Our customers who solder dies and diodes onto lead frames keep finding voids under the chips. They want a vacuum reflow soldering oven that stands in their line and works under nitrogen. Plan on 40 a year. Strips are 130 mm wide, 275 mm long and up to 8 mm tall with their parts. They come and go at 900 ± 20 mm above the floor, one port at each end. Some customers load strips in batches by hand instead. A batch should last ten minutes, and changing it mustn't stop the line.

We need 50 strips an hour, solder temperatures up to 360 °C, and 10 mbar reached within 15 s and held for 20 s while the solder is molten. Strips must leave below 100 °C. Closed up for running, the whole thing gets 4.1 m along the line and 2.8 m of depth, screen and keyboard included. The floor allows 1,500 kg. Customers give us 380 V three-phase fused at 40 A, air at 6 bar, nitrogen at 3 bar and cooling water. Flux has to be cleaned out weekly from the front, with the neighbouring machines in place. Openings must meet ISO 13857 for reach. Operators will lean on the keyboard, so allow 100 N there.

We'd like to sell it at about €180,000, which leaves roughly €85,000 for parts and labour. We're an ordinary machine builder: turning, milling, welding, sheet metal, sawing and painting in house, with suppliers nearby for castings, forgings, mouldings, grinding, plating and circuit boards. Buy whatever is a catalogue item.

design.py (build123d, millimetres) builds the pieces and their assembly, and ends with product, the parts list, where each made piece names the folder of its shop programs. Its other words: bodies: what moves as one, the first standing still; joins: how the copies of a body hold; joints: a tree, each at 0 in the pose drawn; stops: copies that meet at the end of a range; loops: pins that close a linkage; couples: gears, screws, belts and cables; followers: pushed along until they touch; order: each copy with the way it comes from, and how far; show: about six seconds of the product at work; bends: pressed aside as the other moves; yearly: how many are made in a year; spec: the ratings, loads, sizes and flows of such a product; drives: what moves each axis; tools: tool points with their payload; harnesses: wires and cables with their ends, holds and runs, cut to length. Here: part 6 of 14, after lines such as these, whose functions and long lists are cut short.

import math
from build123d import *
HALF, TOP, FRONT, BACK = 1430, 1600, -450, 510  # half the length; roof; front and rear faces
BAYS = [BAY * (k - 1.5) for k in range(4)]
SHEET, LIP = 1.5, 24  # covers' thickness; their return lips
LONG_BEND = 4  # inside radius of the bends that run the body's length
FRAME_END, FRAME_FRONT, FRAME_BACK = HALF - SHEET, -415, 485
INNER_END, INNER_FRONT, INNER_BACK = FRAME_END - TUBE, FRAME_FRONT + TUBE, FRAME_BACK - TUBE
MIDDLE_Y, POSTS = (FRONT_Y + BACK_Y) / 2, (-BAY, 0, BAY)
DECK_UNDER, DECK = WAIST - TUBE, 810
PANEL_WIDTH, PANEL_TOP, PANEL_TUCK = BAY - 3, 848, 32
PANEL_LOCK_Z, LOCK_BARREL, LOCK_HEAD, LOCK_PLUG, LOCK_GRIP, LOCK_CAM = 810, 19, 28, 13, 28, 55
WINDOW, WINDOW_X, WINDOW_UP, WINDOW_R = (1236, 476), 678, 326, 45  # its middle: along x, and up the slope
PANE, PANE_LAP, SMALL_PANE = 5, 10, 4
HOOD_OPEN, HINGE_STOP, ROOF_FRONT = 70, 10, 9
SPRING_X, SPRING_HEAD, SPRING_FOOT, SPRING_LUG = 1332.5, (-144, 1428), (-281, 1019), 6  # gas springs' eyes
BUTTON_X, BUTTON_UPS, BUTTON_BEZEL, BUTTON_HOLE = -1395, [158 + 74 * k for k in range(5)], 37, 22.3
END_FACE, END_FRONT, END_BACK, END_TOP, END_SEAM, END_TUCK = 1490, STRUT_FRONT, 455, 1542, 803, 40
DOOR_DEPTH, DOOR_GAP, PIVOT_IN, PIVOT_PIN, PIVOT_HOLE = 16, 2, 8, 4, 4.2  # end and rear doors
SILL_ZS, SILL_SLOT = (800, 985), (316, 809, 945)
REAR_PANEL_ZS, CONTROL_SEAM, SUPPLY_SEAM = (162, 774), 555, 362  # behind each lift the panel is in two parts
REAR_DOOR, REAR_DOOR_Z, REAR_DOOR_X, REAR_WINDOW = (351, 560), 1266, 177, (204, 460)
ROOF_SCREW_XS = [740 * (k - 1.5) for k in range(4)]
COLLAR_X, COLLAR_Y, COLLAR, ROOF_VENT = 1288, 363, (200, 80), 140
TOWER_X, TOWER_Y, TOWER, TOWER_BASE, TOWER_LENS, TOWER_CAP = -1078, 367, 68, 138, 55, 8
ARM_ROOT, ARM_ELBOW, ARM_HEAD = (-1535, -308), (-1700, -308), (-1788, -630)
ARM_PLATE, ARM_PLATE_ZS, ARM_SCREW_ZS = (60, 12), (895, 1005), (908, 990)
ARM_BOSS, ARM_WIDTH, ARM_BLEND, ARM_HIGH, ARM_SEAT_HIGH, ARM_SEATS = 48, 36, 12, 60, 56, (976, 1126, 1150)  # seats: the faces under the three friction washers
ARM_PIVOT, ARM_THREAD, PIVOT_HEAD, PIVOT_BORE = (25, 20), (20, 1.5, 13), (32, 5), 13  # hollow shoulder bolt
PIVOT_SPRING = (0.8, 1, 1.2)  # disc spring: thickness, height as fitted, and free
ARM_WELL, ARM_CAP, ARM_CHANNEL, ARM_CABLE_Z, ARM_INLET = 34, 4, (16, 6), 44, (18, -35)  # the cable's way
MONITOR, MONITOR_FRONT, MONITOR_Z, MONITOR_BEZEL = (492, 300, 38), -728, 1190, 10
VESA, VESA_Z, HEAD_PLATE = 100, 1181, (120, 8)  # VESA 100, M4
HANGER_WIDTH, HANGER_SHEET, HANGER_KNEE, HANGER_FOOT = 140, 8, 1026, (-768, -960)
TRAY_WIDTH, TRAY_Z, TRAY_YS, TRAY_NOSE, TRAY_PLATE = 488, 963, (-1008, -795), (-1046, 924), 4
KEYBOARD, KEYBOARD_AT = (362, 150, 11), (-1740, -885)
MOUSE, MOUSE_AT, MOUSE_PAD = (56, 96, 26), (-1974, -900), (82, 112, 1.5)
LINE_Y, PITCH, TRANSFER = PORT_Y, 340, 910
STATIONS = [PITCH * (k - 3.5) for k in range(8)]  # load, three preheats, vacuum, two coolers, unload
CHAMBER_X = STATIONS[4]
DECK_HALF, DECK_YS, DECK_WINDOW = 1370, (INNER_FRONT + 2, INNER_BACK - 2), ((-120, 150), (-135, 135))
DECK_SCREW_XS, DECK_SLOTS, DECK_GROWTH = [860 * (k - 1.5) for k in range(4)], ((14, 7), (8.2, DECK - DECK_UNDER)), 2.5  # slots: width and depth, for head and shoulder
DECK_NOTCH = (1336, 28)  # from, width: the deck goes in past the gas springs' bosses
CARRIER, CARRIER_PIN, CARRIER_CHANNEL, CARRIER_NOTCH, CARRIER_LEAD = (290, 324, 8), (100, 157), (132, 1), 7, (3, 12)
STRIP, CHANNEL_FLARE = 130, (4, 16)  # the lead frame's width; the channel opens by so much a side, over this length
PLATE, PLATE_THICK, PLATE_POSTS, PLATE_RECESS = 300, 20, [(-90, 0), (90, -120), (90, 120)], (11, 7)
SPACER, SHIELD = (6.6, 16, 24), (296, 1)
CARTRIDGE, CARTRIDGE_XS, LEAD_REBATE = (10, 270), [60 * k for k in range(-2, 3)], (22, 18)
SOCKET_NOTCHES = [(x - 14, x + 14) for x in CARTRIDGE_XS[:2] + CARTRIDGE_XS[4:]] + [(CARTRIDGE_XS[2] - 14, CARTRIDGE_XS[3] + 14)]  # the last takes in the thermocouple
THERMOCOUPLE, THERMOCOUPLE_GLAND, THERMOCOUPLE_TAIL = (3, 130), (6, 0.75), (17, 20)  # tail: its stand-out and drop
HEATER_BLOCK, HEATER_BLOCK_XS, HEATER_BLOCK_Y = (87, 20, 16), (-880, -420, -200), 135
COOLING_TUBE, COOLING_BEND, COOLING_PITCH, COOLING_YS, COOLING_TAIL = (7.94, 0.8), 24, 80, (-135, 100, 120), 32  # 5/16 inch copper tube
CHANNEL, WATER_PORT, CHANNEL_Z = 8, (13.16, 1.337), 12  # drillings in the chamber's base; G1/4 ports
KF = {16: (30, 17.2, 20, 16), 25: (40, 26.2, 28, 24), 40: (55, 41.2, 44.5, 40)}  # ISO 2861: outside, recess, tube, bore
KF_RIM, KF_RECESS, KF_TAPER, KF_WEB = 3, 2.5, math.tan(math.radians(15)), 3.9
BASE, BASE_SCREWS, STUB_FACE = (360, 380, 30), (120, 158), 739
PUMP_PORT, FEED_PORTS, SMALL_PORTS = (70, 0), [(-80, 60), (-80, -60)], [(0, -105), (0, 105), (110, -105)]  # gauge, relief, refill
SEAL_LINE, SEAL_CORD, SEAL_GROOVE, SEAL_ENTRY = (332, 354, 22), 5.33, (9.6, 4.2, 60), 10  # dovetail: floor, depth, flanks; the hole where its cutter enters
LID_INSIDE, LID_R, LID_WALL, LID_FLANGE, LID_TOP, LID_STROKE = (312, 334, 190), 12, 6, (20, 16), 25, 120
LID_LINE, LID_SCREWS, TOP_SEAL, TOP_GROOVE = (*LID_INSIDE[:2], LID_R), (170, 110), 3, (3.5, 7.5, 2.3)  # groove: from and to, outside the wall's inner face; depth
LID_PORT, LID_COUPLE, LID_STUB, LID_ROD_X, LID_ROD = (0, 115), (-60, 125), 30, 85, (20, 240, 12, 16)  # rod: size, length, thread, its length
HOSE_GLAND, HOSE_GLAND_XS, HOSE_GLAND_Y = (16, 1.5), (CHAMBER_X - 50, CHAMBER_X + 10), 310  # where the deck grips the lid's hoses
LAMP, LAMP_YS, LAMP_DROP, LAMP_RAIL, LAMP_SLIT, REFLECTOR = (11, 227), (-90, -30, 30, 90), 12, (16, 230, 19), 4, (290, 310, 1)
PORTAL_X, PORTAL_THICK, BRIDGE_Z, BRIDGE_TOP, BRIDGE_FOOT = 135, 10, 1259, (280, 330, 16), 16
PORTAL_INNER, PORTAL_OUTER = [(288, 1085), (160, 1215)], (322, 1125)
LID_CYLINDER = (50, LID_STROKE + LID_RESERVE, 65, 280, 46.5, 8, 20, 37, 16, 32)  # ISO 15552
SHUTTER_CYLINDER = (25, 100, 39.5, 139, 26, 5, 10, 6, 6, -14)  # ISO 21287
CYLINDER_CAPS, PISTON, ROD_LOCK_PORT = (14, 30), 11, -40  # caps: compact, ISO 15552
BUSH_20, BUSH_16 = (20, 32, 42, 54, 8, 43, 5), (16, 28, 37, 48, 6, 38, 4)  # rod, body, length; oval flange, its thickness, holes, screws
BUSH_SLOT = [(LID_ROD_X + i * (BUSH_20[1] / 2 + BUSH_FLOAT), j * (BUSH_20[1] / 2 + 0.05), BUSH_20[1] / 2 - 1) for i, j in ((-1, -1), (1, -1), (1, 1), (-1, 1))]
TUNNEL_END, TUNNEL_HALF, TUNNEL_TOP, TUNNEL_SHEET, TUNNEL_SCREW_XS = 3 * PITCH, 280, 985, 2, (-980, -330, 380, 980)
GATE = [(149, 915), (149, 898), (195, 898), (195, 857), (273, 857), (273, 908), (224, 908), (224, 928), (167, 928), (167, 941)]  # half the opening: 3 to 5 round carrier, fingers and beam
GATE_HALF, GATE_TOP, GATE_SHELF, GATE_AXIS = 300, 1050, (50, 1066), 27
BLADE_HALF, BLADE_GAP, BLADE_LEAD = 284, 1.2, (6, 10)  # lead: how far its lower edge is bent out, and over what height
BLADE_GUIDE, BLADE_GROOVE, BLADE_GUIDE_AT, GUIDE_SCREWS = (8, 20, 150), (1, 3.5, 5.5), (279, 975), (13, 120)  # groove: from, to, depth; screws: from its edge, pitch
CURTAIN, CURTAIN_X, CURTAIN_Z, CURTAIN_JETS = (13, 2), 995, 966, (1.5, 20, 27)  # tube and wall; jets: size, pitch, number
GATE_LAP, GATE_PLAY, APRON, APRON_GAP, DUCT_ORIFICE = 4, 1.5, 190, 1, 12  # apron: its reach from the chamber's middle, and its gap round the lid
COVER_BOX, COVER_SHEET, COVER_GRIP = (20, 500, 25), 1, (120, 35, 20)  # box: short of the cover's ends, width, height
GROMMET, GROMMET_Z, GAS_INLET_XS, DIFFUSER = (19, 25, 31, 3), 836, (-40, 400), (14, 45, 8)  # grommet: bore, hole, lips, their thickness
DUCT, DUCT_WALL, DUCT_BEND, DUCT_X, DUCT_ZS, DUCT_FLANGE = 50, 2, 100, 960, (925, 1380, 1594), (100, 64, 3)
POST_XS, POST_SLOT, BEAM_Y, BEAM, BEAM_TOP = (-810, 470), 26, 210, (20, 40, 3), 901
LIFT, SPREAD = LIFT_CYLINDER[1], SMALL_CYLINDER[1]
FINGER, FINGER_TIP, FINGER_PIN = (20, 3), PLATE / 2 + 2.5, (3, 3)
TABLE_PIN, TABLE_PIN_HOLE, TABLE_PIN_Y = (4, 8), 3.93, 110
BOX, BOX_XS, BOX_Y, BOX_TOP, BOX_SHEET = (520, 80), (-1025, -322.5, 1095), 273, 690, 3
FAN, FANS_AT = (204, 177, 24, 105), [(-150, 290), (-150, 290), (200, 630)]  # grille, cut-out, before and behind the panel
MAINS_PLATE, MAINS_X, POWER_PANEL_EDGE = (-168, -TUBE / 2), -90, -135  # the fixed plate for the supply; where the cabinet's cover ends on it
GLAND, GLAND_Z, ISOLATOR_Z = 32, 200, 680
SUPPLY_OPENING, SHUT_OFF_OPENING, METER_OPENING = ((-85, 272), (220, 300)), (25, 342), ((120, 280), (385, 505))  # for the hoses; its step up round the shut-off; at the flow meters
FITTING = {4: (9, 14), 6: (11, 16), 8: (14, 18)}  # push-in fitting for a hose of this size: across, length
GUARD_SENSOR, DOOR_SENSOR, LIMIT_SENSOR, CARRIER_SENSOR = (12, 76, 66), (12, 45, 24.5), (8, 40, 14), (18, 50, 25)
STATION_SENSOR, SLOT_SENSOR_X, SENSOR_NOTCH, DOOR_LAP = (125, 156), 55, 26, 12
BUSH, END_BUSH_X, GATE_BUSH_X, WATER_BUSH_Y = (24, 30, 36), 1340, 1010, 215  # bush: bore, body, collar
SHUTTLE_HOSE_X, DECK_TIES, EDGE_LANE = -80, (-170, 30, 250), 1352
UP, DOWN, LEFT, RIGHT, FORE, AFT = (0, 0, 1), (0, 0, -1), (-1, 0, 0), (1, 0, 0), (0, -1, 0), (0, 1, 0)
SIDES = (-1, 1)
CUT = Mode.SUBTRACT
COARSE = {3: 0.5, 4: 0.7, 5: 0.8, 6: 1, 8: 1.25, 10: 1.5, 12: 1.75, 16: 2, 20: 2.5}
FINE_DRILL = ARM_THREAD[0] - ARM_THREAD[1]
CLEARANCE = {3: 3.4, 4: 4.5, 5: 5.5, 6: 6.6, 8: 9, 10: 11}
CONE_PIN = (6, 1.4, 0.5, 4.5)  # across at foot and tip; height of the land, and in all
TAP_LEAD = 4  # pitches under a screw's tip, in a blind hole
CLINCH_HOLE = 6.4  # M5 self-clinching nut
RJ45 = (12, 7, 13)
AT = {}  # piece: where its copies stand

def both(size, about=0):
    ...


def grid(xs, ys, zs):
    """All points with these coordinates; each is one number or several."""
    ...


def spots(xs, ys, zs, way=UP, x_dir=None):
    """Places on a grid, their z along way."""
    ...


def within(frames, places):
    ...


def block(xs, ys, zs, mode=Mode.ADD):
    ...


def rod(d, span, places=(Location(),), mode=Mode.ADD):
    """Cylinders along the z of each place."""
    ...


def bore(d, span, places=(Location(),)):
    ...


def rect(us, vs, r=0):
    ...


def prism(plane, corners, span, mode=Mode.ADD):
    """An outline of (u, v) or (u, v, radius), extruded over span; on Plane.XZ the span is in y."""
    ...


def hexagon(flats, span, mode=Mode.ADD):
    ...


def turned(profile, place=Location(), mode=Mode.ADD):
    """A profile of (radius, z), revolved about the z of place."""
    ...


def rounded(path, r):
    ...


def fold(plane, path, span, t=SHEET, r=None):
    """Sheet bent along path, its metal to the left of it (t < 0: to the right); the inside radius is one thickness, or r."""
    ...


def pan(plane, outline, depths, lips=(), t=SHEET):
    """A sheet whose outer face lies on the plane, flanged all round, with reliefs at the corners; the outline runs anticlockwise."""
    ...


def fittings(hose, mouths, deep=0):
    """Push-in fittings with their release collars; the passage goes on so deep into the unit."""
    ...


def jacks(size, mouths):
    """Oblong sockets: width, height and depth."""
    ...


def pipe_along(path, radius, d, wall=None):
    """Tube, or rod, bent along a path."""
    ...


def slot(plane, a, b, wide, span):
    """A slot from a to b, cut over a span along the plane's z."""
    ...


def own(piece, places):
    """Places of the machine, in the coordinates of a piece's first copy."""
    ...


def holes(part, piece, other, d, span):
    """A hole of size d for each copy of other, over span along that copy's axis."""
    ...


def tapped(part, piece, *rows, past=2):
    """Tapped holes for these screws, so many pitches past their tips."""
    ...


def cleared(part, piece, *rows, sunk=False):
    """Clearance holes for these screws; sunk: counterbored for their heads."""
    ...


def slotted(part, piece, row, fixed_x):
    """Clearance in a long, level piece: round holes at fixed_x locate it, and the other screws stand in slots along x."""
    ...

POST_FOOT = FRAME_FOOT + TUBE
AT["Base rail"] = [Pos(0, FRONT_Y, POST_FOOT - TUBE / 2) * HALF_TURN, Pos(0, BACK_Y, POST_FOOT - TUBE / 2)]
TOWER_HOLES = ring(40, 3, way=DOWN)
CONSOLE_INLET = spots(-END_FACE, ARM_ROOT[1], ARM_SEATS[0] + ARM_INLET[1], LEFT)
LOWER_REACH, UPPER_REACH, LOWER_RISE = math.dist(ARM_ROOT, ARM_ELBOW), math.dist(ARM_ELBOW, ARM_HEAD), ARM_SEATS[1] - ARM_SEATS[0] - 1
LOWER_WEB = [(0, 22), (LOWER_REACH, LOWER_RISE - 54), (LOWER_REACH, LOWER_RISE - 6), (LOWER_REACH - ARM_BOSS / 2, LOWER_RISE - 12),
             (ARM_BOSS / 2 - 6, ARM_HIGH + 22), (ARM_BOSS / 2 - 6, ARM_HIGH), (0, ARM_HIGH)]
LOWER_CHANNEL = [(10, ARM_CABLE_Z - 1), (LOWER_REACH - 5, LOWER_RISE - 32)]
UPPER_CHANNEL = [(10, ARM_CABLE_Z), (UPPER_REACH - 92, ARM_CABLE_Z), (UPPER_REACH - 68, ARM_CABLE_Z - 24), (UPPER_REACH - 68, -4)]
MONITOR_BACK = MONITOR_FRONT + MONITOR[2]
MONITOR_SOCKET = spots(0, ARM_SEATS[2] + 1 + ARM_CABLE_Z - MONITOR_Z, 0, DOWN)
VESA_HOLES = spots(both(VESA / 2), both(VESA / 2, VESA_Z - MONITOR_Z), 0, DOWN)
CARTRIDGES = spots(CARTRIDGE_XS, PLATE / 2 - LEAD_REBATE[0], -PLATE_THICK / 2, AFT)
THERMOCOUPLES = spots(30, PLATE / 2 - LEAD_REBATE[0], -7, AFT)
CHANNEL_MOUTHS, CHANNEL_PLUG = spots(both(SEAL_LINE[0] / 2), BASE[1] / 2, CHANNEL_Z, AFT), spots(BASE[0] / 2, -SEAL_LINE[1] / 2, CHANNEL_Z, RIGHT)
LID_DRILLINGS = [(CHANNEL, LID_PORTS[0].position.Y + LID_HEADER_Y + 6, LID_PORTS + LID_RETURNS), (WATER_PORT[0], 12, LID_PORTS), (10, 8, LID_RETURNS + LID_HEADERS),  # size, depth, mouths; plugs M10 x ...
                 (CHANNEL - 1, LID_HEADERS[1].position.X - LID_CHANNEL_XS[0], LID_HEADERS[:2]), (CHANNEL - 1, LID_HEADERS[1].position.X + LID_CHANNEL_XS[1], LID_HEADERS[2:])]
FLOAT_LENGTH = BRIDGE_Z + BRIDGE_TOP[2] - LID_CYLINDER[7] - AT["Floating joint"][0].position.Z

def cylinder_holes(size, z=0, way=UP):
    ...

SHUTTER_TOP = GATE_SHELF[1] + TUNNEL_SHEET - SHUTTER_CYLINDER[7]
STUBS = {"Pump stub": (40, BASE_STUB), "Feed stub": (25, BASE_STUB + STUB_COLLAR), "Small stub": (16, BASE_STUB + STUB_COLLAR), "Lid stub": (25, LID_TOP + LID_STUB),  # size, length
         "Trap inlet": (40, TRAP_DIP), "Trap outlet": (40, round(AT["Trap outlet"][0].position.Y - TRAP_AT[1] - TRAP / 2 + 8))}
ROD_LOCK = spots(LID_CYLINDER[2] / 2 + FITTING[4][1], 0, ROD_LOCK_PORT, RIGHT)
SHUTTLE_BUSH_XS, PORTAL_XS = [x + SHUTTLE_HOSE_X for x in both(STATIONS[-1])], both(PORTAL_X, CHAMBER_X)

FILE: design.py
# ---- Rear and roof
def make_sill():
    """The shuttles pass its two slots; the rear doors stand on it."""
    high, out = SILL_ZS[1] - SILL_ZS[0], BACK - FRAME_BACK
    with BuildPart() as part:
        fold(Plane.YZ, [(SHEET, -LIP), (SHEET, 0), (out, 0), (out, high), (SHEET, high), (SHEET, high + LIP)], both(FRAME_END - 0.5), r=LONG_BEND)
        for x in both(STATIONS[-1]):
            prism(Plane.XZ, rect(both(SILL_SLOT[0] / 2, x), [z - SILL_ZS[0] for z in SILL_SLOT[1:]], 5), (out - SHEET, out), CUT)
        holes(part, "Sill", "Pivot pin", PIVOT_HOLE, (-8, 0))
        cleared(part, "Sill", "Sill screw", "Grid screw")
        holes(part, "Sill", "Contact block", BUTTON_HOLE, (-SHEET, 0))
        bore(GUARD_SENSOR[0] + 3, (-LIP, 0), within([AT["Sill"][0].inverse()], AT["Guard sensor"][-2:]))
    return part.part


def rear_panel(part, name, edge=PANEL_WIDTH / 2, low=REAR_PANEL_ZS[0], high=REAR_PANEL_ZS[1]):
    """A flat sheet on the posts, stiffened by a flange outward at top and bottom."""
    fold(Plane.YZ, [(DOOR_DEPTH, high), (0, high), (0, low), (DOOR_DEPTH, low)], (-PANEL_WIDTH / 2, edge))
    cleared(part, name, "Rear panel screw")


def fan_cutout(x, z):
    block(both(FAN[1] / 2, x), (0, SHEET), both(FAN[1] / 2, z), CUT)


def make_control_rear_panel():
    """With its fan it comes straight off, under the lift's trough."""
    with BuildPart() as part:
        rear_panel(part, "Control rear panel", high=CONTROL_SEAM - 1)
        fan_cutout(*FANS_AT[0])
    return part.part


def make_drive_rear_panel():
    """It slides out endwise, in front of the lift's trough."""
    with BuildPart() as part:
        rear_panel(part, "Drive rear panel", low=CONTROL_SEAM + 1)
    return part.part


def make_power_rear_panel():
    with BuildPart() as part:
        rear_panel(part, "Power rear panel", POWER_PANEL_EDGE - BAYS[1])
        fan_cutout(*FANS_AT[1])
    return part.part


def make_mains_plate():
    """Welded into the earthed frame, it keeps isolator and supply cable in place when the cabinet is opened."""
    edge, post = MAINS_PLATE
    with BuildPart() as part:
        fold(Plane.XY, [(post, 0), (edge, 0), (edge, -LIP)], (0, REAR_PANEL_ZS[1] - POST_FOOT), BOX_SHEET)
        holes(part, "Mains plate", "Isolator plate", BUTTON_HOLE, (-BOX_SHEET, 0))
        holes(part, "Mains plate", "Mains gland", GLAND + 0.4, (-BOX_SHEET, 0))
        tapped(part, "Mains plate", "Rear panel screw")
    return part.part


def make_pump_rear_panel():
    with BuildPart() as part:
        rear_panel(part, "Pump rear panel")
        fan_cutout(*FANS_AT[2])
    return part.part


def make_service_rear_panel():
    """The flow meters are read and set through its window; nothing passes it, so it slides out endwise."""
    with BuildPart() as part:
        rear_panel(part, "Service rear panel", low=SUPPLY_SEAM + 1)
        prism(Plane.XZ, rect(*METER_OPENING, 10), (0, SHEET), CUT)
    return part.part


def make_supply_rear_panel():
    """It stays on with the supply lines; the air's shut-off, regulator, gauge and bowl lie in its opening."""
    ((left, right), (low, high)), (step, top) = SUPPLY_OPENING, SHUT_OFF_OPENING
    with BuildPart() as part:
        rear_panel(part, "Supply rear panel", high=SUPPLY_SEAM - 1)
        prism(Plane.XZ, rounded([(left, low), (right, low), (right, high), (step, high), (step, top), (left, top)], 10), (0, SHEET), CUT)
    return part.part


def pivot_holes(part, name):
    for pivot in ("Pivot plunger", "Pivot pin"):
        holes(part, name, pivot, CLINCH_HOLE, (-SHEET, 0))


def rear_door(part, name):
    wide, high = REAR_DOOR
    pan(Plane.XY, rect(both(wide / 2), both(high / 2)), [DOOR_DEPTH] * 4)
    prism(Plane.XY, rect(both(REAR_WINDOW[0] / 2), both(REAR_WINDOW[1] / 2), WINDOW_R), (-SHEET, 0), CUT)
    pivot_holes(part, name)


def make_plain_rear_door():
    """Its lip lies behind the locking door, which keeps it shut; shut last, it stands 18 proud and its interlock stays open."""
    edge, behind = -REAR_DOOR[0] / 2, -DOOR_DEPTH - SHEET
    with BuildPart() as part:
        rear_door(part, "Plain rear door")
        fold(Plane.XZ, [(edge, -PIVOT_IN), (edge, behind), (edge - DOOR_LAP, behind)], both(REAR_DOOR[1] / 2 - 2 * SHEET))
    return part.part


def make_locking_rear_door():
    with BuildPart() as part:
        rear_door(part, "Locking rear door")
        holes(part, "Locking rear door", "Lock barrel", LOCK_BARREL + 0.2, (-SHEET, 0))
    return part.part


def make_rear_pane():
    with BuildPart() as part:
        prism(Plane.XY, rect(both(REAR_WINDOW[0] / 2 + PANE_LAP), both(REAR_WINDOW[1] / 2 + PANE_LAP), WINDOW_R), (0, SMALL_PANE))
    return part.part


def knurled_pivot(shoulder):
    """It is pressed in from inside once the door stands in its frame; the knurl is drawn plain."""
    r, shank = PIVOT_PIN / 2, CLINCH_HOLE / 2
    turned([(0, -8), (r - 0.5, -8), (r, -7.5), (r, -shoulder), (shank - 0.1, -shoulder), (shank + 0.04, 0.2 - SHEET), (shank + 0.04, 0), (4.5, 0), (4.5, 2), (0, 2)])


def make_pivot_plunger():
    """A door's upper pivot; with its knob pulled down, the door tilts out."""
    with BuildPart() as part:
        knurled_pivot(SHEET)
        turned([(0, 2), (4, 2), (4, 10), (2, 10), (2, 12), (4.5, 12), (4.5, 15), (0, 15)])
    return part.part


def make_pivot_pin():
    """A door's lower pivot; its shoulder carries the door."""
    with BuildPart() as part:
        knurled_pivot(SHEET + 1)
    return part.part


def make_roof():
    drop = REAR_DOOR_Z + REAR_DOOR[1] / 2 + 1 - TOP
    with BuildPart() as part:
        fold(Plane.YZ, [(FRAME_BACK + 2 - BACK, drop), (0, drop), (0, 0), (ROOF_FRONT - BACK, 0)], both(FRAME_END - 0.2), r=LONG_BEND)
        holes(part, "Roof", "Exhaust collar", ROOF_VENT, (-SHEET, 0))
        holes(part, "Roof", "Tower base", 16, (-SHEET, 0))
        holes(part, "Roof", "Pivot plunger", PIVOT_HOLE, (-8, 0))
        cleared(part, "Roof", "Tower screw")
        slotted(part, "Roof", "Roof screw", ROOF_SCREW_XS[1])
    return part.part


def make_exhaust_collar():
    """Rolled and seam-welded; it takes a duct of 200."""
    with BuildPart() as part:
        rod(COLLAR[0], (0, COLLAR[1]))
        bore(COLLAR[0] - 2 * SHEET, (0, COLLAR[1]))
    return part.part


def make_tower_base():
    with BuildPart() as part:
        rod(TOWER - 2, (0, TOWER_BASE))
        bore(16, (0, 40))
        bore(4, (-10, 0), TOWER_HOLES)
    return part.part


def make_tower_lens():
    with BuildPart() as part:
        rod(TOWER, (0, TOWER_LENS))
    return part.part


def make_tower_cap():
    with BuildPart() as part:
        rod(TOWER, (0, TOWER_CAP))
        fillet(part.edges().group_by(Axis.Z)[-1], 3)
    return part.part


# ---- Console
def arm_eye():
    """The boss turns on a hollow shoulder bolt, whose disc spring presses it on the friction washer."""
    bore(ARM_PIVOT[0], (0, ARM_HIGH))
    bore(ARM_WELL, (ARM_PIVOT[1] - 1 - PIVOT_SPRING[1], 2 * ARM_HIGH))


def arm_seat(x, z):
    bore(FINE_DRILL, (-46, 0), [Pos(x, 0, z)])
    bore(ARM_THREAD[0], (-ARM_THREAD[2] - 3, 0), [Pos(x, 0, z)])  # M20 x 1.5


def arm_channel(*path):
    """The monitor's cable lies in it, on the side away from the operator"""
    for a, b in zip(path, path[1:]):
        slot(Plane.XZ, a, b, ARM_CHANNEL[0], (-ARM_CHANNEL[1], ARM_BOSS))


def make_arm_pivot():
    """The cable passes through it; a pin spanner tightens it."""
    (d, long), (thread, pitch, deep), (head, thick), r = ARM_PIVOT, ARM_THREAD, PIVOT_HEAD, PIVOT_BORE / 2
    neck, seat, top = thread / 2 - 1.1, d / 2 - 0.025, long + thick
    with BuildPart() as part:
        turned([(r, 1 - deep), (r + 1, -deep), (thread / 2 - 1, -deep), (thread / 2, 1 - deep), (thread / 2, -2 * pitch), (neck, -2 * pitch), (neck, 0), (seat, 0), (seat, long),
                (head / 2, long), (head / 2, top), (r + 1, top), (r, top - 1)])
        bore(4, (top - 3.5, top), spots(both(12), 0, 0))
    return part.part


def make_pivot_spring():
    """Drawn free."""
    (thick, _, high), inside, outside = PIVOT_SPRING, ARM_PIVOT[0] / 2 + 0.1, ARM_WELL / 2 - 0.25
    with BuildPart() as part:
        turned([(outside, 0), (outside, thick), (inside, high), (inside, high - thick)])
    return part.part


def make_arm_cap():
    with BuildPart() as part:
        rod(ARM_WELL + 0.4, (-ARM_CAP, 0))
        bore(ARM_WELL - 3, (-ARM_CAP, -1.5))
    return part.part


def make_arm_base():
    wall = -END_FACE - ARM_ROOT[0]
    with BuildPart() as part:
        prism(Plane.YZ, rect(both(ARM_PLATE[0] / 2), [z - ARM_SEATS[0] for z in ARM_PLATE_ZS], 6), (wall - ARM_PLATE[1], wall))
        block((0, wall), both(ARM_BOSS / 2), (-ARM_SEAT_HIGH, 0))  # as wide as its boss
        rod(ARM_BOSS, (-ARM_SEAT_HIGH, 0))
        arm_seat(0, 0)
        cleared(part, "Arm base", "Arm base screw")
        bore(ARM_INLET[0], (0, wall), own("Arm base", CONSOLE_INLET))
    return part.part


def make_lower_arm():
    reach, rise = LOWER_REACH, LOWER_RISE
    with BuildPart() as part:
        prism(Plane.XZ, LOWER_WEB, both(ARM_WIDTH / 2))
        rod(ARM_BOSS, (0, ARM_HIGH))
        rod(ARM_BOSS, (rise - ARM_SEAT_HIGH, rise), [Pos(reach, 0, 0)])
        arm_eye()
        arm_seat(reach, rise)
        arm_channel(*LOWER_CHANNEL)
    return part.part


def make_upper_arm():
    seat, neck = ARM_SEATS[2] - ARM_SEATS[1] - 1, UPPER_REACH - ARM_BOSS / 2 - 4
    with BuildPart() as part:
        block((0, UPPER_REACH), both(ARM_WIDTH / 2), (0, ARM_HIGH))
        rod(ARM_BOSS, (0, ARM_HIGH), spots((0, UPPER_REACH), 0, 0))
        fillet([edge for edge in part.edges().filter_by(Axis.Z) if math.isclose(abs(edge.center().Y), ARM_WIDTH / 2)], ARM_BLEND)
        block((neck, 2 * UPPER_REACH), both(ARM_BOSS), (seat, ARM_HIGH), CUT)
        arm_eye()
        arm_seat(UPPER_REACH, seat)
        arm_channel(*UPPER_CHANNEL)
    return part.part


def make_monitor_head():
    face = MONITOR_BACK + HANGER_SHEET - ARM_HEAD[1]
    with BuildPart() as part:
        prism(Plane.XZ, rect(both(HEAD_PLATE[0] / 2), both(HEAD_PLATE[0] / 2, ARM_HIGH / 2), 8), (face, face + HEAD_PLATE[1]))
        block(both(ARM_BOSS / 2), (face, 0), (0, ARM_HIGH))
        rod(ARM_BOSS, (0, ARM_HIGH))
        arm_eye()
        cleared(part, "Monitor head", "Monitor screw")
        bore(20, (face, 0), spots(0, 0, ARM_CABLE_Z, AFT))
    return part.part


def make_tray_hanger():
    top = VESA_Z + HEAD_PLATE[0] / 2 - TRAY_Z
    with BuildPart() as part:
        fold(Plane.YZ, [(MONITOR_BACK, top), (MONITOR_BACK, HANGER_KNEE - TRAY_Z), (HANGER_FOOT[0], -TRAY_PLATE), (HANGER_FOOT[1], -TRAY_PLATE)], both(HANGER_WIDTH / 2), HANGER_SHEET, r=2 * HANGER_SHEET)
        cleared(part, "Tray hanger", "Monitor screw")
        bore(24, (0, HANGER_SHEET), own("Tray hanger", within(AT["Monitor"], MONITOR_SOCKET)))
    return part.part


def make_keyboard_tray():
    """Its nose slopes down as a wrist rest."""
    with BuildPart() as part:
        fold(Plane.YZ, [(TRAY_YS[1], 0), (TRAY_YS[0], 0), (TRAY_NOSE[0], TRAY_NOSE[1] - TRAY_Z)], both(TRAY_WIDTH / 2), TRAY_PLATE, r=8)
        fillet(part.edges().filter_by(lambda e: abs(e.length - TRAY_PLATE) < 0.01).group_by(Axis.Y)[0], 25)
    return part.part


def make_monitor():
    wide, high, deep = MONITOR
    with BuildPart() as part:
        prism(Plane.XY, rect(both(wide / 2), both(high / 2), 16), (0, deep))
        chamfer(part.edges().group_by(Axis.Z)[0], 8)
        prism(Plane.XY, rect(both(wide / 2 - MONITOR_BEZEL), both(high / 2 - MONITOR_BEZEL), 4), (deep - 3, deep), CUT)
        bore(4, (-10, 0), VESA_HOLES)
        jacks(RJ45, MONITOR_SOCKET)
    return part.part


def make_monitor_screen():
    wide, high, deep = MONITOR
    with BuildPart() as part:
        prism(Plane.XY, rect(both(wide / 2 - MONITOR_BEZEL), both(high / 2 - MONITOR_BEZEL), 4), (deep - 3, deep - 1))
    return part.part


def make_keyboard():
    with BuildPart() as part:
        prism(Plane.XY, rect(both(KEYBOARD[0] / 2), both(KEYBOARD[1] / 2), 5), (0, KEYBOARD[2]))
        chamfer(part.edges().group_by(Axis.Z)[-1], 1.5)
    return part.part


def make_mouse_pad():
    with BuildPart() as part:
        prism(Plane.XY, rect(both(MOUSE_PAD[0] / 2), both(MOUSE_PAD[1] / 2), 4), (0, MOUSE_PAD[2]))
    return part.part


def make_mouse():
    wide, long, high = MOUSE
    with BuildPart() as part:
        for rise, size in ((0, 0.94), (0.3, 1), (0.7, 0.8), (1, 0.3)):
            with BuildSketch(Plane.XY.offset(rise * high)):
                Ellipse(size * wide / 2, size * long / 2)
        loft()
    return part.part


# ---- Deck and stations
def post_slot(r):
    """The outline at r round the way of a post."""
    return [(-r, -r), (PITCH + r, -r), (PITCH + r, SPREAD + r), (PITCH - r, SPREAD + r), (PITCH - r, r), (r, r), (r, SPREAD + r), (-r, SPREAD + r)]


def deck_slot(screw, wide):
    """The outline of a screw's slot; all point to the deck's middle, about which it grows."""
    along = Plane(screw.position, (screw.position.X, screw.position.Y - MIDDLE_Y, 0), UP)
    return [(*tuple(along.from_local_coords((u, v)))[:2], r) for u, v, r in rect(both(wide / 2 + DECK_GROWTH), both(wide / 2), wide / 2 - 1)]


def deck_outline():
    front, back = both(DECK_NOTCH[1] / 2, SPRING_FOOT[0])
    end = [(DECK_HALF, DECK_YS[0]), (DECK_HALF, front), (DECK_NOTCH[0], front), (DECK_NOTCH[0], back), (DECK_HALF, back), (DECK_HALF, DECK_YS[1])]
    return [(s * x, y, 6) for s in SIDES for x, y in end[::s]]


def make_deck():
    """Cast tooling plate; each beam post runs in a slot, with a branch at each end, where the beams part."""
    through = (DECK_UNDER - DECK, 0)
    with BuildPart() as part:
        prism(Plane.XY, deck_outline(), through)
        prism(Plane.XY.shift_origin((CHAMBER_X, LINE_Y, 0)), rect(*DECK_WINDOW, 20), through, CUT)
        for x, s, _ in grid(POST_XS, SIDES, 0):
            prism(Plane.XY, [(x + u, LINE_Y + s * (BEAM_Y + v), 10) for u, v in post_slot(POST_SLOT / 2)], through, CUT)
        bore(10, through, spots(both(700), (DECK_YS[0] + 70, DECK_YS[1] - 70), 0))  # M10, for eye bolts
        for screw in AT["Deck screw"]:
            for wide, deep in DECK_SLOTS:
                prism(Plane.XY, deck_slot(screw, wide), (-deep, 0), CUT)
        cleared(part, "Deck", "Chamber base screw")
        tapped(part, "Deck", "Bridge screw", "Tunnel screw", "Shuttle foot screw", "Heater block screw", "Earth screw")
        for posts in ("Plate post", "Cold plate post"):
            holes(part, "Deck", posts, 6, (DECK_UNDER - TRANSFER, 0))  # M6
        holes(part, "Deck", "Deck bush", BUSH[1], through)
        holes(part, "Deck", "Hose gland", HOSE_GLAND[0], through)  # M16 x 1.5
        holes(part, "Deck", "Carrier sensor", CARRIER_SENSOR[0], (-CARRIER_SENSOR[1], 0))  # M18 x 1
        bore(5.5, through, spots([x for lane in (*SHUTTLE_BUSH_XS, *both(EDGE_LANE)) for x in both(9, lane)], DECK_TIES, 0))  # for cable ties
    return part.part


def plate_blank():
    """Its screws stand in slots that point to the middle, so that it grows about its centre."""
    prism(Plane.XY, rect(both(PLATE / 2), both(PLATE / 2), 5), (-PLATE_THICK, 0))
    for x, y in PLATE_POSTS:
        for wide, deep in ((CLEARANCE[6], PLATE_THICK), PLATE_RECESS):
            with BuildSketch(Plane((x, y, 0), (x, y, 0), UP)) as sketch:
                SlotCenterToCenter(2.5, wide)
            extrude(sketch.sketch, amount=-deep, mode=CUT)


def make_hot_plate():
    with BuildPart() as part:
        plate_blank()
        prism(Plane.XY, rect(both(PLATE / 2 - 12), (PLATE / 2 - LEAD_REBATE[0], PLATE), 8.5), (-PLATE_THICK, LEAD_REBATE[1] - PLATE_THICK), CUT)  # the leads turn down here
        for xs in SOCKET_NOTCHES:  # a socket goes onto each hexagon
            prism(Plane.XY, rect(xs, (PLATE / 2 - LEAD_REBATE[0], PLATE), 8.5), (-PLATE_THICK, 0), CUT)
        bore(CARTRIDGE[0], (-CARTRIDGE[1] - 2, 0), CARTRIDGES)
        bore(12, (-10, 0), CARTRIDGES)  # M12 x 1
        bore(THERMOCOUPLE[0] + 0.1, (-THERMOCOUPLE[1], 0), THERMOCOUPLES)
        bore(THERMOCOUPLE_GLAND[0], (-8, 0), THERMOCOUPLES)
        tapped(part, "Hot plate", "Plate earth screw", past=TAP_LEAD)
    return part.part


def cooling_path(back):
    """Four passes under a cold plate, from the back and to it again."""
    front, turn, _ = COOLING_YS
    return [(COOLING_PITCH * (k // 2 - 1.5), y, 0) for k, y in enumerate((back, front, front, turn, turn, front, front, back))]


def cooling_tube_path():
    path = cooling_path(COOLING_YS[2])
    return [(*path[0][:2], -COOLING_TAIL), *path, (*path[-1][:2], -COOLING_TAIL)]


def make_cold_plate():
    """The tube is bedded in its groove with conductive epoxy."""
    path = [(x, y, -PLATE_THICK) for x, y, _ in cooling_path(PLATE)]
    with BuildPart() as part:
        plate_blank()
        with BuildLine() as line:
            FilletPolyline(*path, radius=COOLING_BEND)
        with BuildSketch(Plane(path[0], UP, FORE)):
            SlotCenterToCenter(CHANNEL, CHANNEL)
        sweep(path=line.wire(), mode=CUT)
    return part.part


def make_cooling_tube():
    with BuildPart() as part:
        pipe_along(cooling_tube_path(), COOLING_BEND, *COOLING_TUBE)
    return part.part


def make_thermocouple(reach):
    """Two couples in one sheath, for control and cut-out; it is bent down behind its gland."""
    d, (out, drop) = THERMOCOUPLE[0], THERMOCOUPLE_TAIL
    with BuildPart() as part:
        pipe_along([(0, 0, -reach), (0, 0, out), (0, drop, out)], 3 * d, d)
        rod(THERMOCOUPLE_GLAND[0], (-6, 0))
        hexagon(8, (0, 5))
        rod(2 * d, (-20, 0), spots(0, drop, out, AFT))
    return part.part


def heater_terminals(side, xs=0):
    return spots(xs, side * HEATER_BLOCK[1] / 2, HEATER_BLOCK[2] / 2, (0, side, 0))


def make_heater_block():
    """Five bridged terminals a pole and one for earth, with their screws on top; the supply enters at its back."""
    (long, wide, high), ways = HEATER_BLOCK, [7 * (k - 5) for k in range(11)]
    with BuildPart() as part:
        block(both(long / 2), both(wide / 2), (0, high))
        block((0, long / 2 + 12), both(wide / 2), (0, 5))
        bore(3, (-2, 0), heater_terminals(-1, ways) + heater_terminals(1, ways[4:7]))
        bore(4.5, (-3, 0), spots(ways, 0, high))
        cleared(part, "Heater block", "Heater block screw")
    return part.part


def make_stud_fitting(thread, hose, reach, flats):
    """A push-in fitting that is screwed into the face z = 0."""
    with BuildPart() as part:
        rod(thread, (-reach, 0))
        hexagon(flats, (0, 6))
        fittings(hose, spots(0, 0, FITTING[hose][1]), reach)
    return part.part


def make_cartridge_heater():
    with BuildPart() as part:
        rod(CARTRIDGE[0] - 0.04, (-CARTRIDGE[1], 0))
        rod(12, (-8, 0))
        hexagon(13, (0, 5))
    return part.part


def make_heat_shield():
    with BuildPart() as part:
        prism(Plane.XY, rect(both(SHIELD[0] / 2), (-SHIELD[0] / 2, PLATE / 2 - 18), 5), (0, SHIELD[1]))
        cleared(part, "Heat shield", "Plate screw")
    return part.part


def make_standoff(length):
    with BuildPart() as part:
        hexagon(13, (-length, 0))
        rod(6, (-length - 9, -length))
        bore(6, (-14, 0))
    return part.part


def make_carrier():
    """Its edges overhang the plates. A finger's cone enters each notch, the shuttle's its holes; its corners lead it into the magazine."""
    x, y, high, (lead, run) = CARRIER[0] / 2, CARRIER[1] / 2, CARRIER[2], CARRIER_LEAD
    side = [(x - lead, -y), (x, run - y), (x, y - run), (x - lead, y)]
    wall, (flare, long) = CARRIER_CHANNEL[0] / 2, CHANNEL_FLARE
    mouth = [(x - long, -wall), (x, -wall - flare), (x, wall + flare), (x - long, wall)]
    with BuildPart() as part:
        prism(Plane.XY, [(s * u, s * v) for s in SIDES for u, v in side], (0, high))
        prism(Plane.XY, [(s * u, s * v) for s in SIDES for u, v in mouth], (high - CARRIER_CHANNEL[1], high), CUT)
        for s in SIDES:
            prism(Plane.XY, rect(both(CARRIER_NOTCH / 2, s * CARRIER_PIN[0]), (s * (CARRIER_PIN[1] - CARRIER_NOTCH / 2), s * CARRIER[1]), 2.5), (0, high), CUT)
        bore(CONE_PIN[0] + 0.5, (0, high), spots(0, both(TABLE_PIN_Y), 0))
    return part.part


# ---- Vacuum chamber
def kf_flange(size, length, place=Location()):
    """A KF flange that faces along the z of place, on a tube of this length."""
    outside, recess, pipe, clear = (d / 2 for d in KF[size])
    turned([(clear, -length), (pipe, -length), (pipe, -KF_RIM - (outside - pipe) * KF_TAPER), (outside, -KF_RIM), (outside, 0), (recess, 0), (recess, -KF_RECESS), (clear, -KF_RECESS)], place)


def frame_line(size, grown=0):
    """A rounded rectangle of (length, width, radius), grown all round."""
    return rect(both(size[0] / 2 + grown), both(size[1] / 2 + grown), size[2] + grown)


def make_chamber_base():
    """The dovetail groove keeps the seal in when the lid lifts off it."""
    wide, deep, flank = SEAL_GROOVE
    floor, mouth, x = BASE[2] - deep, wide / 2 - deep / math.tan(math.radians(flank)), SEAL_LINE[0] / 2
    with BuildPart() as part:
        prism(Plane.XY, rect(both(BASE[0] / 2), both(BASE[1] / 2), 4), (0, BASE[2]))
        with BuildLine() as line:
            FilletPolyline(*[p[:2] for p in frame_line(SEAL_LINE)], radius=SEAL_LINE[2], close=True)
        with BuildSketch(Plane(line.wire() @ 0, UP, line.wire() % 0)):
            Polygon((floor, -wide / 2), (BASE[2], -mouth), (BASE[2], mouth), (floor, wide / 2), align=None)
        sweep(path=line.wire(), mode=CUT)
        bore(SEAL_ENTRY, (floor, BASE[2]), [Pos(x, 0)])
        for size, ports in ((40, [PUMP_PORT]), (25, FEED_PORTS), (16, SMALL_PORTS)):
            bore(KF[size][2], (0, BASE[2]), [Pos(*p) for p in ports])
        bore(6, (BASE[2] - 12, BASE[2]), [Pos(*p) for p in PLATE_POSTS])  # M6
        bore(CHANNEL, (-(BASE[1] + SEAL_LINE[1]) / 2 - 6, 0), CHANNEL_MOUTHS)  # water runs under the seal
        bore(WATER_PORT[0], (-12, 0), CHANNEL_MOUTHS)
        bore(CHANNEL - 1, (-(BASE[0] + SEAL_LINE[0]) / 2, 0), CHANNEL_PLUG)
        bore(10, (-8, 0), CHANNEL_PLUG)  # M10 x 1
        tapped(part, "Chamber base", "Chamber base screw", past=TAP_LEAD)
    return part.part


def make_stub(name):
    """It passes through the wall and is welded on the vacuum side."""
    with BuildPart() as part:
        kf_flange(*STUBS[name])
    return part.part


def make_frame_seal(size, cord, grown=0):
    with BuildPart() as part:
        with BuildLine() as line:
            FilletPolyline(*[p[:2] for p in frame_line(size, grown)], radius=size[2] + grown, close=True)
        with BuildSketch(Plane(line.wire() @ 0, z_dir=line.wire() % 0)):
            Circle(cord / 2)
        sweep(path=line.wire())
    return part.part


def make_lid_flange():
    with BuildPart() as part:
        prism(Plane.XY, frame_line(LID_LINE, LID_FLANGE[0]), (0, LID_FLANGE[1]))
        prism(Plane.XY, frame_line(LID_LINE), (0, LID_FLANGE[1]), CUT)
    return part.part


def make_lid_wall():
    x, y = LID_INSIDE[0] / 2, LID_INSIDE[1] / 2
    with BuildPart() as part:
        fold(Plane.XY, [(-x, 0), (-x, y), (x, y), (x, 0)], (LID_FLANGE[1], LID_INSIDE[2] - LID_FLANGE[1]), LID_WALL, r=LID_R)
    return part.part


def make_lid_rim():
    (wide, thick), (inner, outer, deep) = LID_FLANGE, TOP_GROOVE
    with BuildPart() as part:
        prism(Plane.XY, frame_line(LID_LINE, wide), (-thick, 0))
        prism(Plane.XY, frame_line(LID_LINE, outer), (-deep, 0), CUT)
        prism(Plane.XY, frame_line(LID_LINE, inner), (-deep, 0))
        prism(Plane.XY, frame_line(LID_LINE), (-thick, 0), CUT)
        holes(part, "Lid rim", "Lid top screw", 6, (-LID_TOP - thick, 0))  # M6
    return part.part


def make_lid_top():
    """Unscrewed from the lowered lid, it is raised by the cylinder, and lamps and reflector lie open. Water runs forward through its right half and back through its left."""
    with BuildPart() as part:
        prism(Plane.XY, frame_line(LID_LINE, LID_FLANGE[0]), (0, LID_TOP))
        bore(KF[25][2], (0, LID_TOP), [Pos(*LID_PORT)])
        bore(LID_ROD[2], (-19, 0), spots(both(LID_ROD_X), 0, LID_TOP))
        bore(16, (LID_TOP - 19, LID_TOP))  # M16 x 1.5
        tapped(part, "Lid top", "Lamp rail screw", past=TAP_LEAD)
        cleared(part, "Lid top", "Lid top screw")
        bore(5.2, (0, LID_TOP), [Pos(*LID_COUPLE)])
        bore(THERMOCOUPLE_GLAND[0], (LID_TOP - 10, LID_TOP), [Pos(*LID_COUPLE)])  # M6 x 0.75
        for d, deep, mouths in LID_DRILLINGS:
            bore(d, (-deep, 0), mouths)
    return part.part


def make_reflector():
    """Mirror-polished; the lamps' leads pass its hole."""
    with BuildPart() as part:
        prism(Plane.XY, rect(both(REFLECTOR[0] / 2), both(REFLECTOR[1] / 2), 8), (-REFLECTOR[2], 0))
        bore(KF[25][2], (-REFLECTOR[2], 0), [Pos(*LID_PORT)])
        bore(2 * THERMOCOUPLE[0], (-REFLECTOR[2], 0), [Pos(*LID_COUPLE)])
        cleared(part, "Reflector", "Lamp rail screw")
    return part.part


def make_lamp_rail():
    wide, long, high = LAMP_RAIL
    seats = spots(0, LAMP_YS, REFLECTOR[2] - LAMP_DROP, RIGHT)
    with BuildPart() as part:
        block(both(wide / 2), both(long / 2), (-high, 0))
        bore(8.5, (-wide, -0.7), seats)  # the lamps float endwise
        bore(6, both(wide), seats)
        for y in LAMP_YS:  # the leads are laid in through these
            block(both(wide), both(LAMP_SLIT / 2, y), (-high, REFLECTOR[2] - LAMP_DROP), CUT)
        cleared(part, "Lamp rail", "Lamp rail screw", sunk=True)
    return part.part


def make_lamp():
    with BuildPart() as part:
        rod(LAMP[0], both(LAMP[1] / 2 - 12))
        rod(8.4, both(LAMP[1] / 2))
    return part.part


def make_guide_rod(d, length, thread, thread_length, flats_z=10):
    """Its shoulder seats on z = 0; a spanner takes its flats."""
    r, relief, neck = d / 2, 2 * COARSE[thread], round(thread / 2 - 0.7 * COARSE[thread], 1)
    with BuildPart() as part:
        turned([(0, -thread_length), (neck, -thread_length), (thread / 2, thread / 2 - neck - thread_length), (thread / 2, -relief), (neck, -relief), (neck, 0),
                (r, 0), (r, length - 1.5), (r - 1.5, length), (0, length)])
        for s in SIDES:
            block(both(d), (s * (r - 1.5), s * d), both(6, flats_z), CUT)
    return part.part


def make_floating_joint():
    with BuildPart() as part:
        rod(16, (-16, 0))
        rod(45, (0, 30))
        hexagon(27, (30, FLOAT_LENGTH))
        bore(16, (FLOAT_LENGTH - 34, FLOAT_LENGTH))
    return part.part

def make_portal():
    (leg, knee), (span, soffit) = PORTAL_INNER
    half = [(span, soffit, 30), (leg, knee, 30), (leg, DECK, 0), (PORTAL_OUTER[0], DECK, 0), (*PORTAL_OUTER, 30), (BRIDGE_TOP[1] / 2, BRIDGE_Z, 0)]
    with BuildPart() as part:
        prism(Plane.YZ, [(s * y, z - DECK, r) for s in SIDES for y, z, r in half[::s]], both(PORTAL_THICK / 2))
    return part.part


def make_bridge_foot():
    with BuildPart() as part:
        block(both(PORTAL_X - PORTAL_THICK / 2), both((PORTAL_OUTER[0] - PORTAL_INNER[0][0]) / 2), (0, BRIDGE_FOOT))
        cleared(part, "Bridge foot", "Bridge screw")
    return part.part


def make_bridge_top():
    through = (0, BRIDGE_TOP[2])
    with BuildPart() as part:
        prism(Plane.XY, rect(both(BRIDGE_TOP[0] / 2 + 6), both(BRIDGE_TOP[1] / 2), 6), through)
        bore(2 * LID_CYLINDER[6] + 0.2, through)
        bore(BUSH_20[1], through, [Pos(-LID_ROD_X, 0)])
        prism(Plane.XY, BUSH_SLOT, through, CUT)
        holes(part, "Bridge top", "Floating bush screw", 3, (-8, 0))  # M3
        bore(50, through, [Pos(*LID_PORT)])  # for the lamps' cable
        cleared(part, "Bridge top", "Lid cylinder screw")
        tapped(part, "Bridge top", "Lid bush screw")
    return part.part


def make_ball_bush(d, body, length, flange, thick, pitch, screw):
    with BuildPart() as part:
        rod(flange, (0, thick))
        block(both(flange), both(body / 2 + 2), (0, thick), Mode.INTERSECT)
        rod(body - 0.02, (thick - length, 0))
        bore(d + 0.04, both(length))
        bore(CLEARANCE[screw], (0, thick), spots(both(pitch / 2), 0, 0))
    return part.part


def cylinder_room(size):
    """From the rear cap to the front cap."""
    back = CYLINDER_CAPS[size == LID_CYLINDER] - size[3]
    return back, back + PISTON + size[1]


def hose_of(size):
    return 6 if size[0] > 25 else 4


def cylinder_ports(size):
    """The mouths for the outward and the inward stroke."""
    (back, front), cap = cylinder_room(size), CYLINDER_CAPS[size == LID_CYLINDER]
    return spots(size[2] / 2 + FITTING[hose_of(size)][1], 0, (back - cap / 2, front + cap / 2), RIGHT)


def cylinder_switches(size):
    """The switches' sockets: one sensor with two switching points serves a stroke of up to 50."""
    back, front = cylinder_room(size)
    return spots(size[2] / 2 + 4, size[2] / 2 - 8, (back + 15, front - 15) if size[1] > 50 else (back + front) / 2, RIGHT)


def make_cylinder(size):
    """Its front face lies on z = 0."""
    across, _, square, length, _, thread, shaft, out = size[:8]
    room, ports = cylinder_room(size), cylinder_ports(size)
    with BuildPart() as part:
        prism(Plane.XY, rect(both(square / 2), both(square / 2), 5), (-length, 0))
        if size == LID_CYLINDER:
            rod(2 * shaft, (0, out - 10))
            fittings(4, ROD_LOCK, 5)
        bore(across, room)
        bore(shaft + 0.1, (room[1], out))
        bore(thread, (-14, 0), cylinder_holes(size) + cylinder_holes(size, -length, DOWN))
        fittings(hose_of(size), ports, (square - across) / 2 + 6)
        bore(hose_of(size) - 2, [port.position.Z for port in ports], [Pos(across / 2 - 3.5, 0, 0)])
        for lead in cylinder_switches(size):
            block((square / 2, lead.position.X), both(2.5, lead.position.Y), both(12, lead.position.Z))
    return part.part


def make_piston(size):
    """Drawn in."""
    across, (shaft, out, thread, length) = size[0], size[6:]
    face = cylinder_room(size)[0] + PISTON
    with BuildPart() as part:
        rod(across - 0.1, (face - PISTON, face))
        rod(shaft, (face, out))
        rod(thread, (out, out + length), mode=Mode.ADD if length > 0 else CUT)
    return part.part


# ---- Tunnel
def tunnel_wall(part, name, s):
    """Its foot is notched for the bridge; there the wall itself reaches down to the deck."""
    top = TUNNEL_TOP - DECK - TUNNEL_SHEET
    fold(Plane.YZ, [(s * (TUNNEL_HALF + y), z) for y, z in ((LIP, 0), (0, 0), (0, top), (-LIP, top))], both(TUNNEL_END), -s * TUNNEL_SHEET)
    block(both(PORTAL_X + PORTAL_THICK, CHAMBER_X), both(2 * TUNNEL_HALF), (0, 2 * TUNNEL_SHEET + 0.5), CUT)
    block(both(PORTAL_X + PORTAL_THICK - TUNNEL_SHEET, CHAMBER_X), (s * TUNNEL_HALF, s * (TUNNEL_HALF + TUNNEL_SHEET)), (0, LIP))
    slotted(part, name, "Tunnel screw", TUNNEL_SCREW_XS[2])
    tapped(part, name, "Lid apron screw")


def make_front_tunnel_wall():
    with BuildPart() as part:
        tunnel_wall(part, "Front tunnel wall", -1)
        holes(part, "Front tunnel wall", "Curtain plug", 10.5, (-TUNNEL_SHEET, 0))
    return part.part


def make_rear_tunnel_wall():
    with BuildPart() as part:
        tunnel_wall(part, "Rear tunnel wall", 1)
        holes(part, "Rear tunnel wall", "Duct flange", DUCT_ORIFICE, (-TUNNEL_SHEET, 0))  # it throttles the draught to a tenth of the gas that is fed
        tapped(part, "Rear tunnel wall", "Duct screw")
        holes(part, "Rear tunnel wall", "Wall grommet", GROMMET[1], (0, TUNNEL_SHEET))
        holes(part, "Rear tunnel wall", "Gas inlet", 10.5, (-TUNNEL_SHEET, 0))
    return part.part


def make_tunnel_end():
    """Carriers and beams pass its opening; the shutter's guides are screwed to its edges, and the cylinder stands on its shelf."""
    t = TUNNEL_SHEET
    with BuildPart() as part:
        fold(Plane.XZ, [(-LIP, DECK), (t, DECK), (t, GATE_SHELF[1]), GATE_SHELF], both(GATE_HALF), t)
        for s in SIDES:
            block(both(GATE_SHELF[0]), (s * 60, s * GATE_HALF), (GATE_TOP, GATE_SHELF[1] + t), CUT)
            block((-LIP, t), (s * (TUNNEL_HALF - 1), s * GATE_HALF), (DECK, DECK + 2 * t + 0.5), CUT)
        prism(Plane.YZ, [(s * y, z, 3) for s in SIDES for y, z in GATE[::s]], (0, t), CUT)
        holes(part, "Tunnel end", "Shutter cylinder", 16, (0, 2 * t))
        cleared(part, "Tunnel end", "Tunnel screw", "Shutter cylinder screw")
        tapped(part, "Tunnel end", "Shutter guide screw")
    return part.part


def make_shutter_guide():
    """The blade's edge runs in its groove, clear of the wall."""
    (thick, wide, long), (near, far, deep) = BLADE_GUIDE, BLADE_GROOVE
    with BuildPart() as part:
        block(both(long / 2), (0, wide), (0, thick))
        block(both(long / 2), (0, deep), (near, far), CUT)
        cleared(part, "Shutter guide", "Shutter guide screw")
    return part.part


def make_load_shutter():
    """Shut, it covers the whole opening, its corners notched round the parted beams. Its lower edge is bent out, as a lead and a stiffener."""
    t, face, rise = TUNNEL_SHEET, TUNNEL_SHEET + BLADE_GAP - GATE_AXIS, SHUTTER_CYLINDER[1] - SHUTTER_TOP
    low = min(z for _, z in GATE) - GATE_LAP + rise
    edge, top = BEAM_Y + SPREAD - BEAM[0] / 2 - 2 - GATE_PLAY, BEAM_TOP + FINGER[1] + GATE_PLAY + rise
    with BuildPart() as part:
        fold(Plane.XZ, [(12, 0), (face, 0), (face, low), (face + BLADE_LEAD[0], low - BLADE_LEAD[1])], both(BLADE_HALF), t)
        bore(CLEARANCE[6], (-t, 0))  # its screw is tightened with the blade in its guides
        for s in SIDES:
            prism(Plane.YZ, rect((s * edge, s * 2 * TUNNEL_HALF), (2 * top - BEAM[1], top), 1), (-GATE_AXIS, 0), CUT)
            block(both(GATE_AXIS), (s * (BLADE_GUIDE_AT[0] - 3), s * BLADE_HALF), (-3 * t, 0), CUT)
    return part.part


def make_gas_curtain():
    """It spans the tunnel behind a gate, and blows nitrogen down across the opening."""
    (d, wall), (jet, pitch, count) = CURTAIN, CURTAIN_JETS
    with BuildPart() as part:
        rod(d, both(TUNNEL_HALF), spots(0, 0, 0, AFT))
        bore(d - 2 * wall, both(TUNNEL_HALF), spots(0, 0, 0, AFT))
        bore(10, (-10, 0), [spots(0, s * TUNNEL_HALF, 0, (0, s, 0))[0] for s in SIDES])  # M10 x 1
        bore(jet, (0, d / 2), spots(0, [pitch * (k - (count - 1) / 2) for k in range(count)], 0, DOWN))
    return part.part


def make_curtain_plug():
    with BuildPart() as part:
        rod(10, (-8, 0))
        rod(14, (0, 3))
        hexagon(5, (-2, 3), CUT)
    return part.part


def make_tunnel_cover(length):
    """It lies on the walls, its edges turned down outside them."""
    half = TUNNEL_HALF + TUNNEL_SHEET + 1
    with BuildPart() as part:
        fold(Plane.YZ, [(-half, -10), (-half, 0), (half, 0), (half, -10)], both(length / 2 - 0.2))
    return part.part


def make_cover_box(length):
    short, wide, high = COVER_BOX
    with BuildPart() as part:
        pan(Plane.XY.offset(high + COVER_SHEET), rect(both(length / 2 - short), both(wide / 2)), [high + COVER_SHEET] * 4, t=COVER_SHEET)
    return part.part


def make_cover_board(length):
    with BuildPart() as part:
        block(both(length / 2 - COVER_BOX[0] - 2.5), both(COVER_BOX[1] / 2 - 2.5), (0, COVER_BOX[2]))
    return part.part


def make_cover_grip():
    long, high, wide = COVER_GRIP
    with BuildPart() as part:
        fold(Plane.XZ, [(-long / 2, 0), (-long / 2, high), (long / 2, high), (long / 2, 0)], both(wide / 2), -TUNNEL_SHEET, r=6)
    return part.part


def make_lid_apron():
    """Two of them close the tunnel's roof round the lid."""
    with BuildPart() as part:
        prism(Plane.XY, rect((0.1, APRON), both(TUNNEL_HALF + TUNNEL_SHEET), 3), (0, SHEET))
        prism(Plane.XY, frame_line(LID_LINE, LID_WALL + APRON_GAP), (0, SHEET), CUT)
        cleared(part, "Lid apron", "Lid apron screw")
    return part.part


def duct_path(s):
    x, y, (level, top) = s * (COLLAR_X - DUCT_X), COLLAR_Y - LINE_Y - TUNNEL_HALF - TUNNEL_SHEET, (z - DUCT_ZS[0] for z in DUCT_ZS[1:])
    return [(0, 0, 0), (0, y, 0), (0, y, level), (x, y, level), (x, y, top)]


def make_duct(s):
    """It ends under the roof's vent, where the extraction draws cabinet air round it."""
    with BuildPart() as part:
        pipe_along(duct_path(s), DUCT_BEND, DUCT, DUCT_WALL)
    return part.part


def make_gas_diffuser():
    """It is the inlet's nut, and lets the gas into the tunnel without a jet."""
    across, length, socket = DIFFUSER
    with BuildPart() as part:
        hexagon(across, (0, socket))
        turned([(0, socket), (across / 2 - 0.5, socket), (across / 2 - 2, length), (0, length)])
        bore(10, (0, socket))  # M10 x 1
        bore(6, (0, length - 2))
    return part.part


def make_wall_grommet():
    clear, hole, lips, thick = GROMMET
    with BuildPart() as part:
        turned([(d / 2, z) for d, z in ((clear, -thick), (hole - 1, -thick), (hole + 2, 0), (hole, 0), (hole, TUNNEL_SHEET), (lips, TUNNEL_SHEET), (lips, TUNNEL_SHEET + thick), (clear, TUNNEL_SHEET + thick))])
    return part.part


def make_duct_flange():
    with BuildPart() as part:
        prism(Plane.XY, rect(both(DUCT_FLANGE[0] / 2), both(DUCT_FLANGE[1] / 2), 12), (0, DUCT_FLANGE[2]))
        bore(DUCT, (0, DUCT_FLANGE[2]))
        cleared(part, "Duct flange", "Duct screw")
    return part.part


def make_duct_stay():
    with BuildPart() as part:
        fold(Plane.XY, [(DUCT / 2 + 30, 0), (DUCT / 2, 0), (DUCT / 2, COLLAR_Y - INNER_BACK - 10)], both(15), TUNNEL_SHEET)
        cleared(part, "Duct stay", "Duct screw")
    return part.part
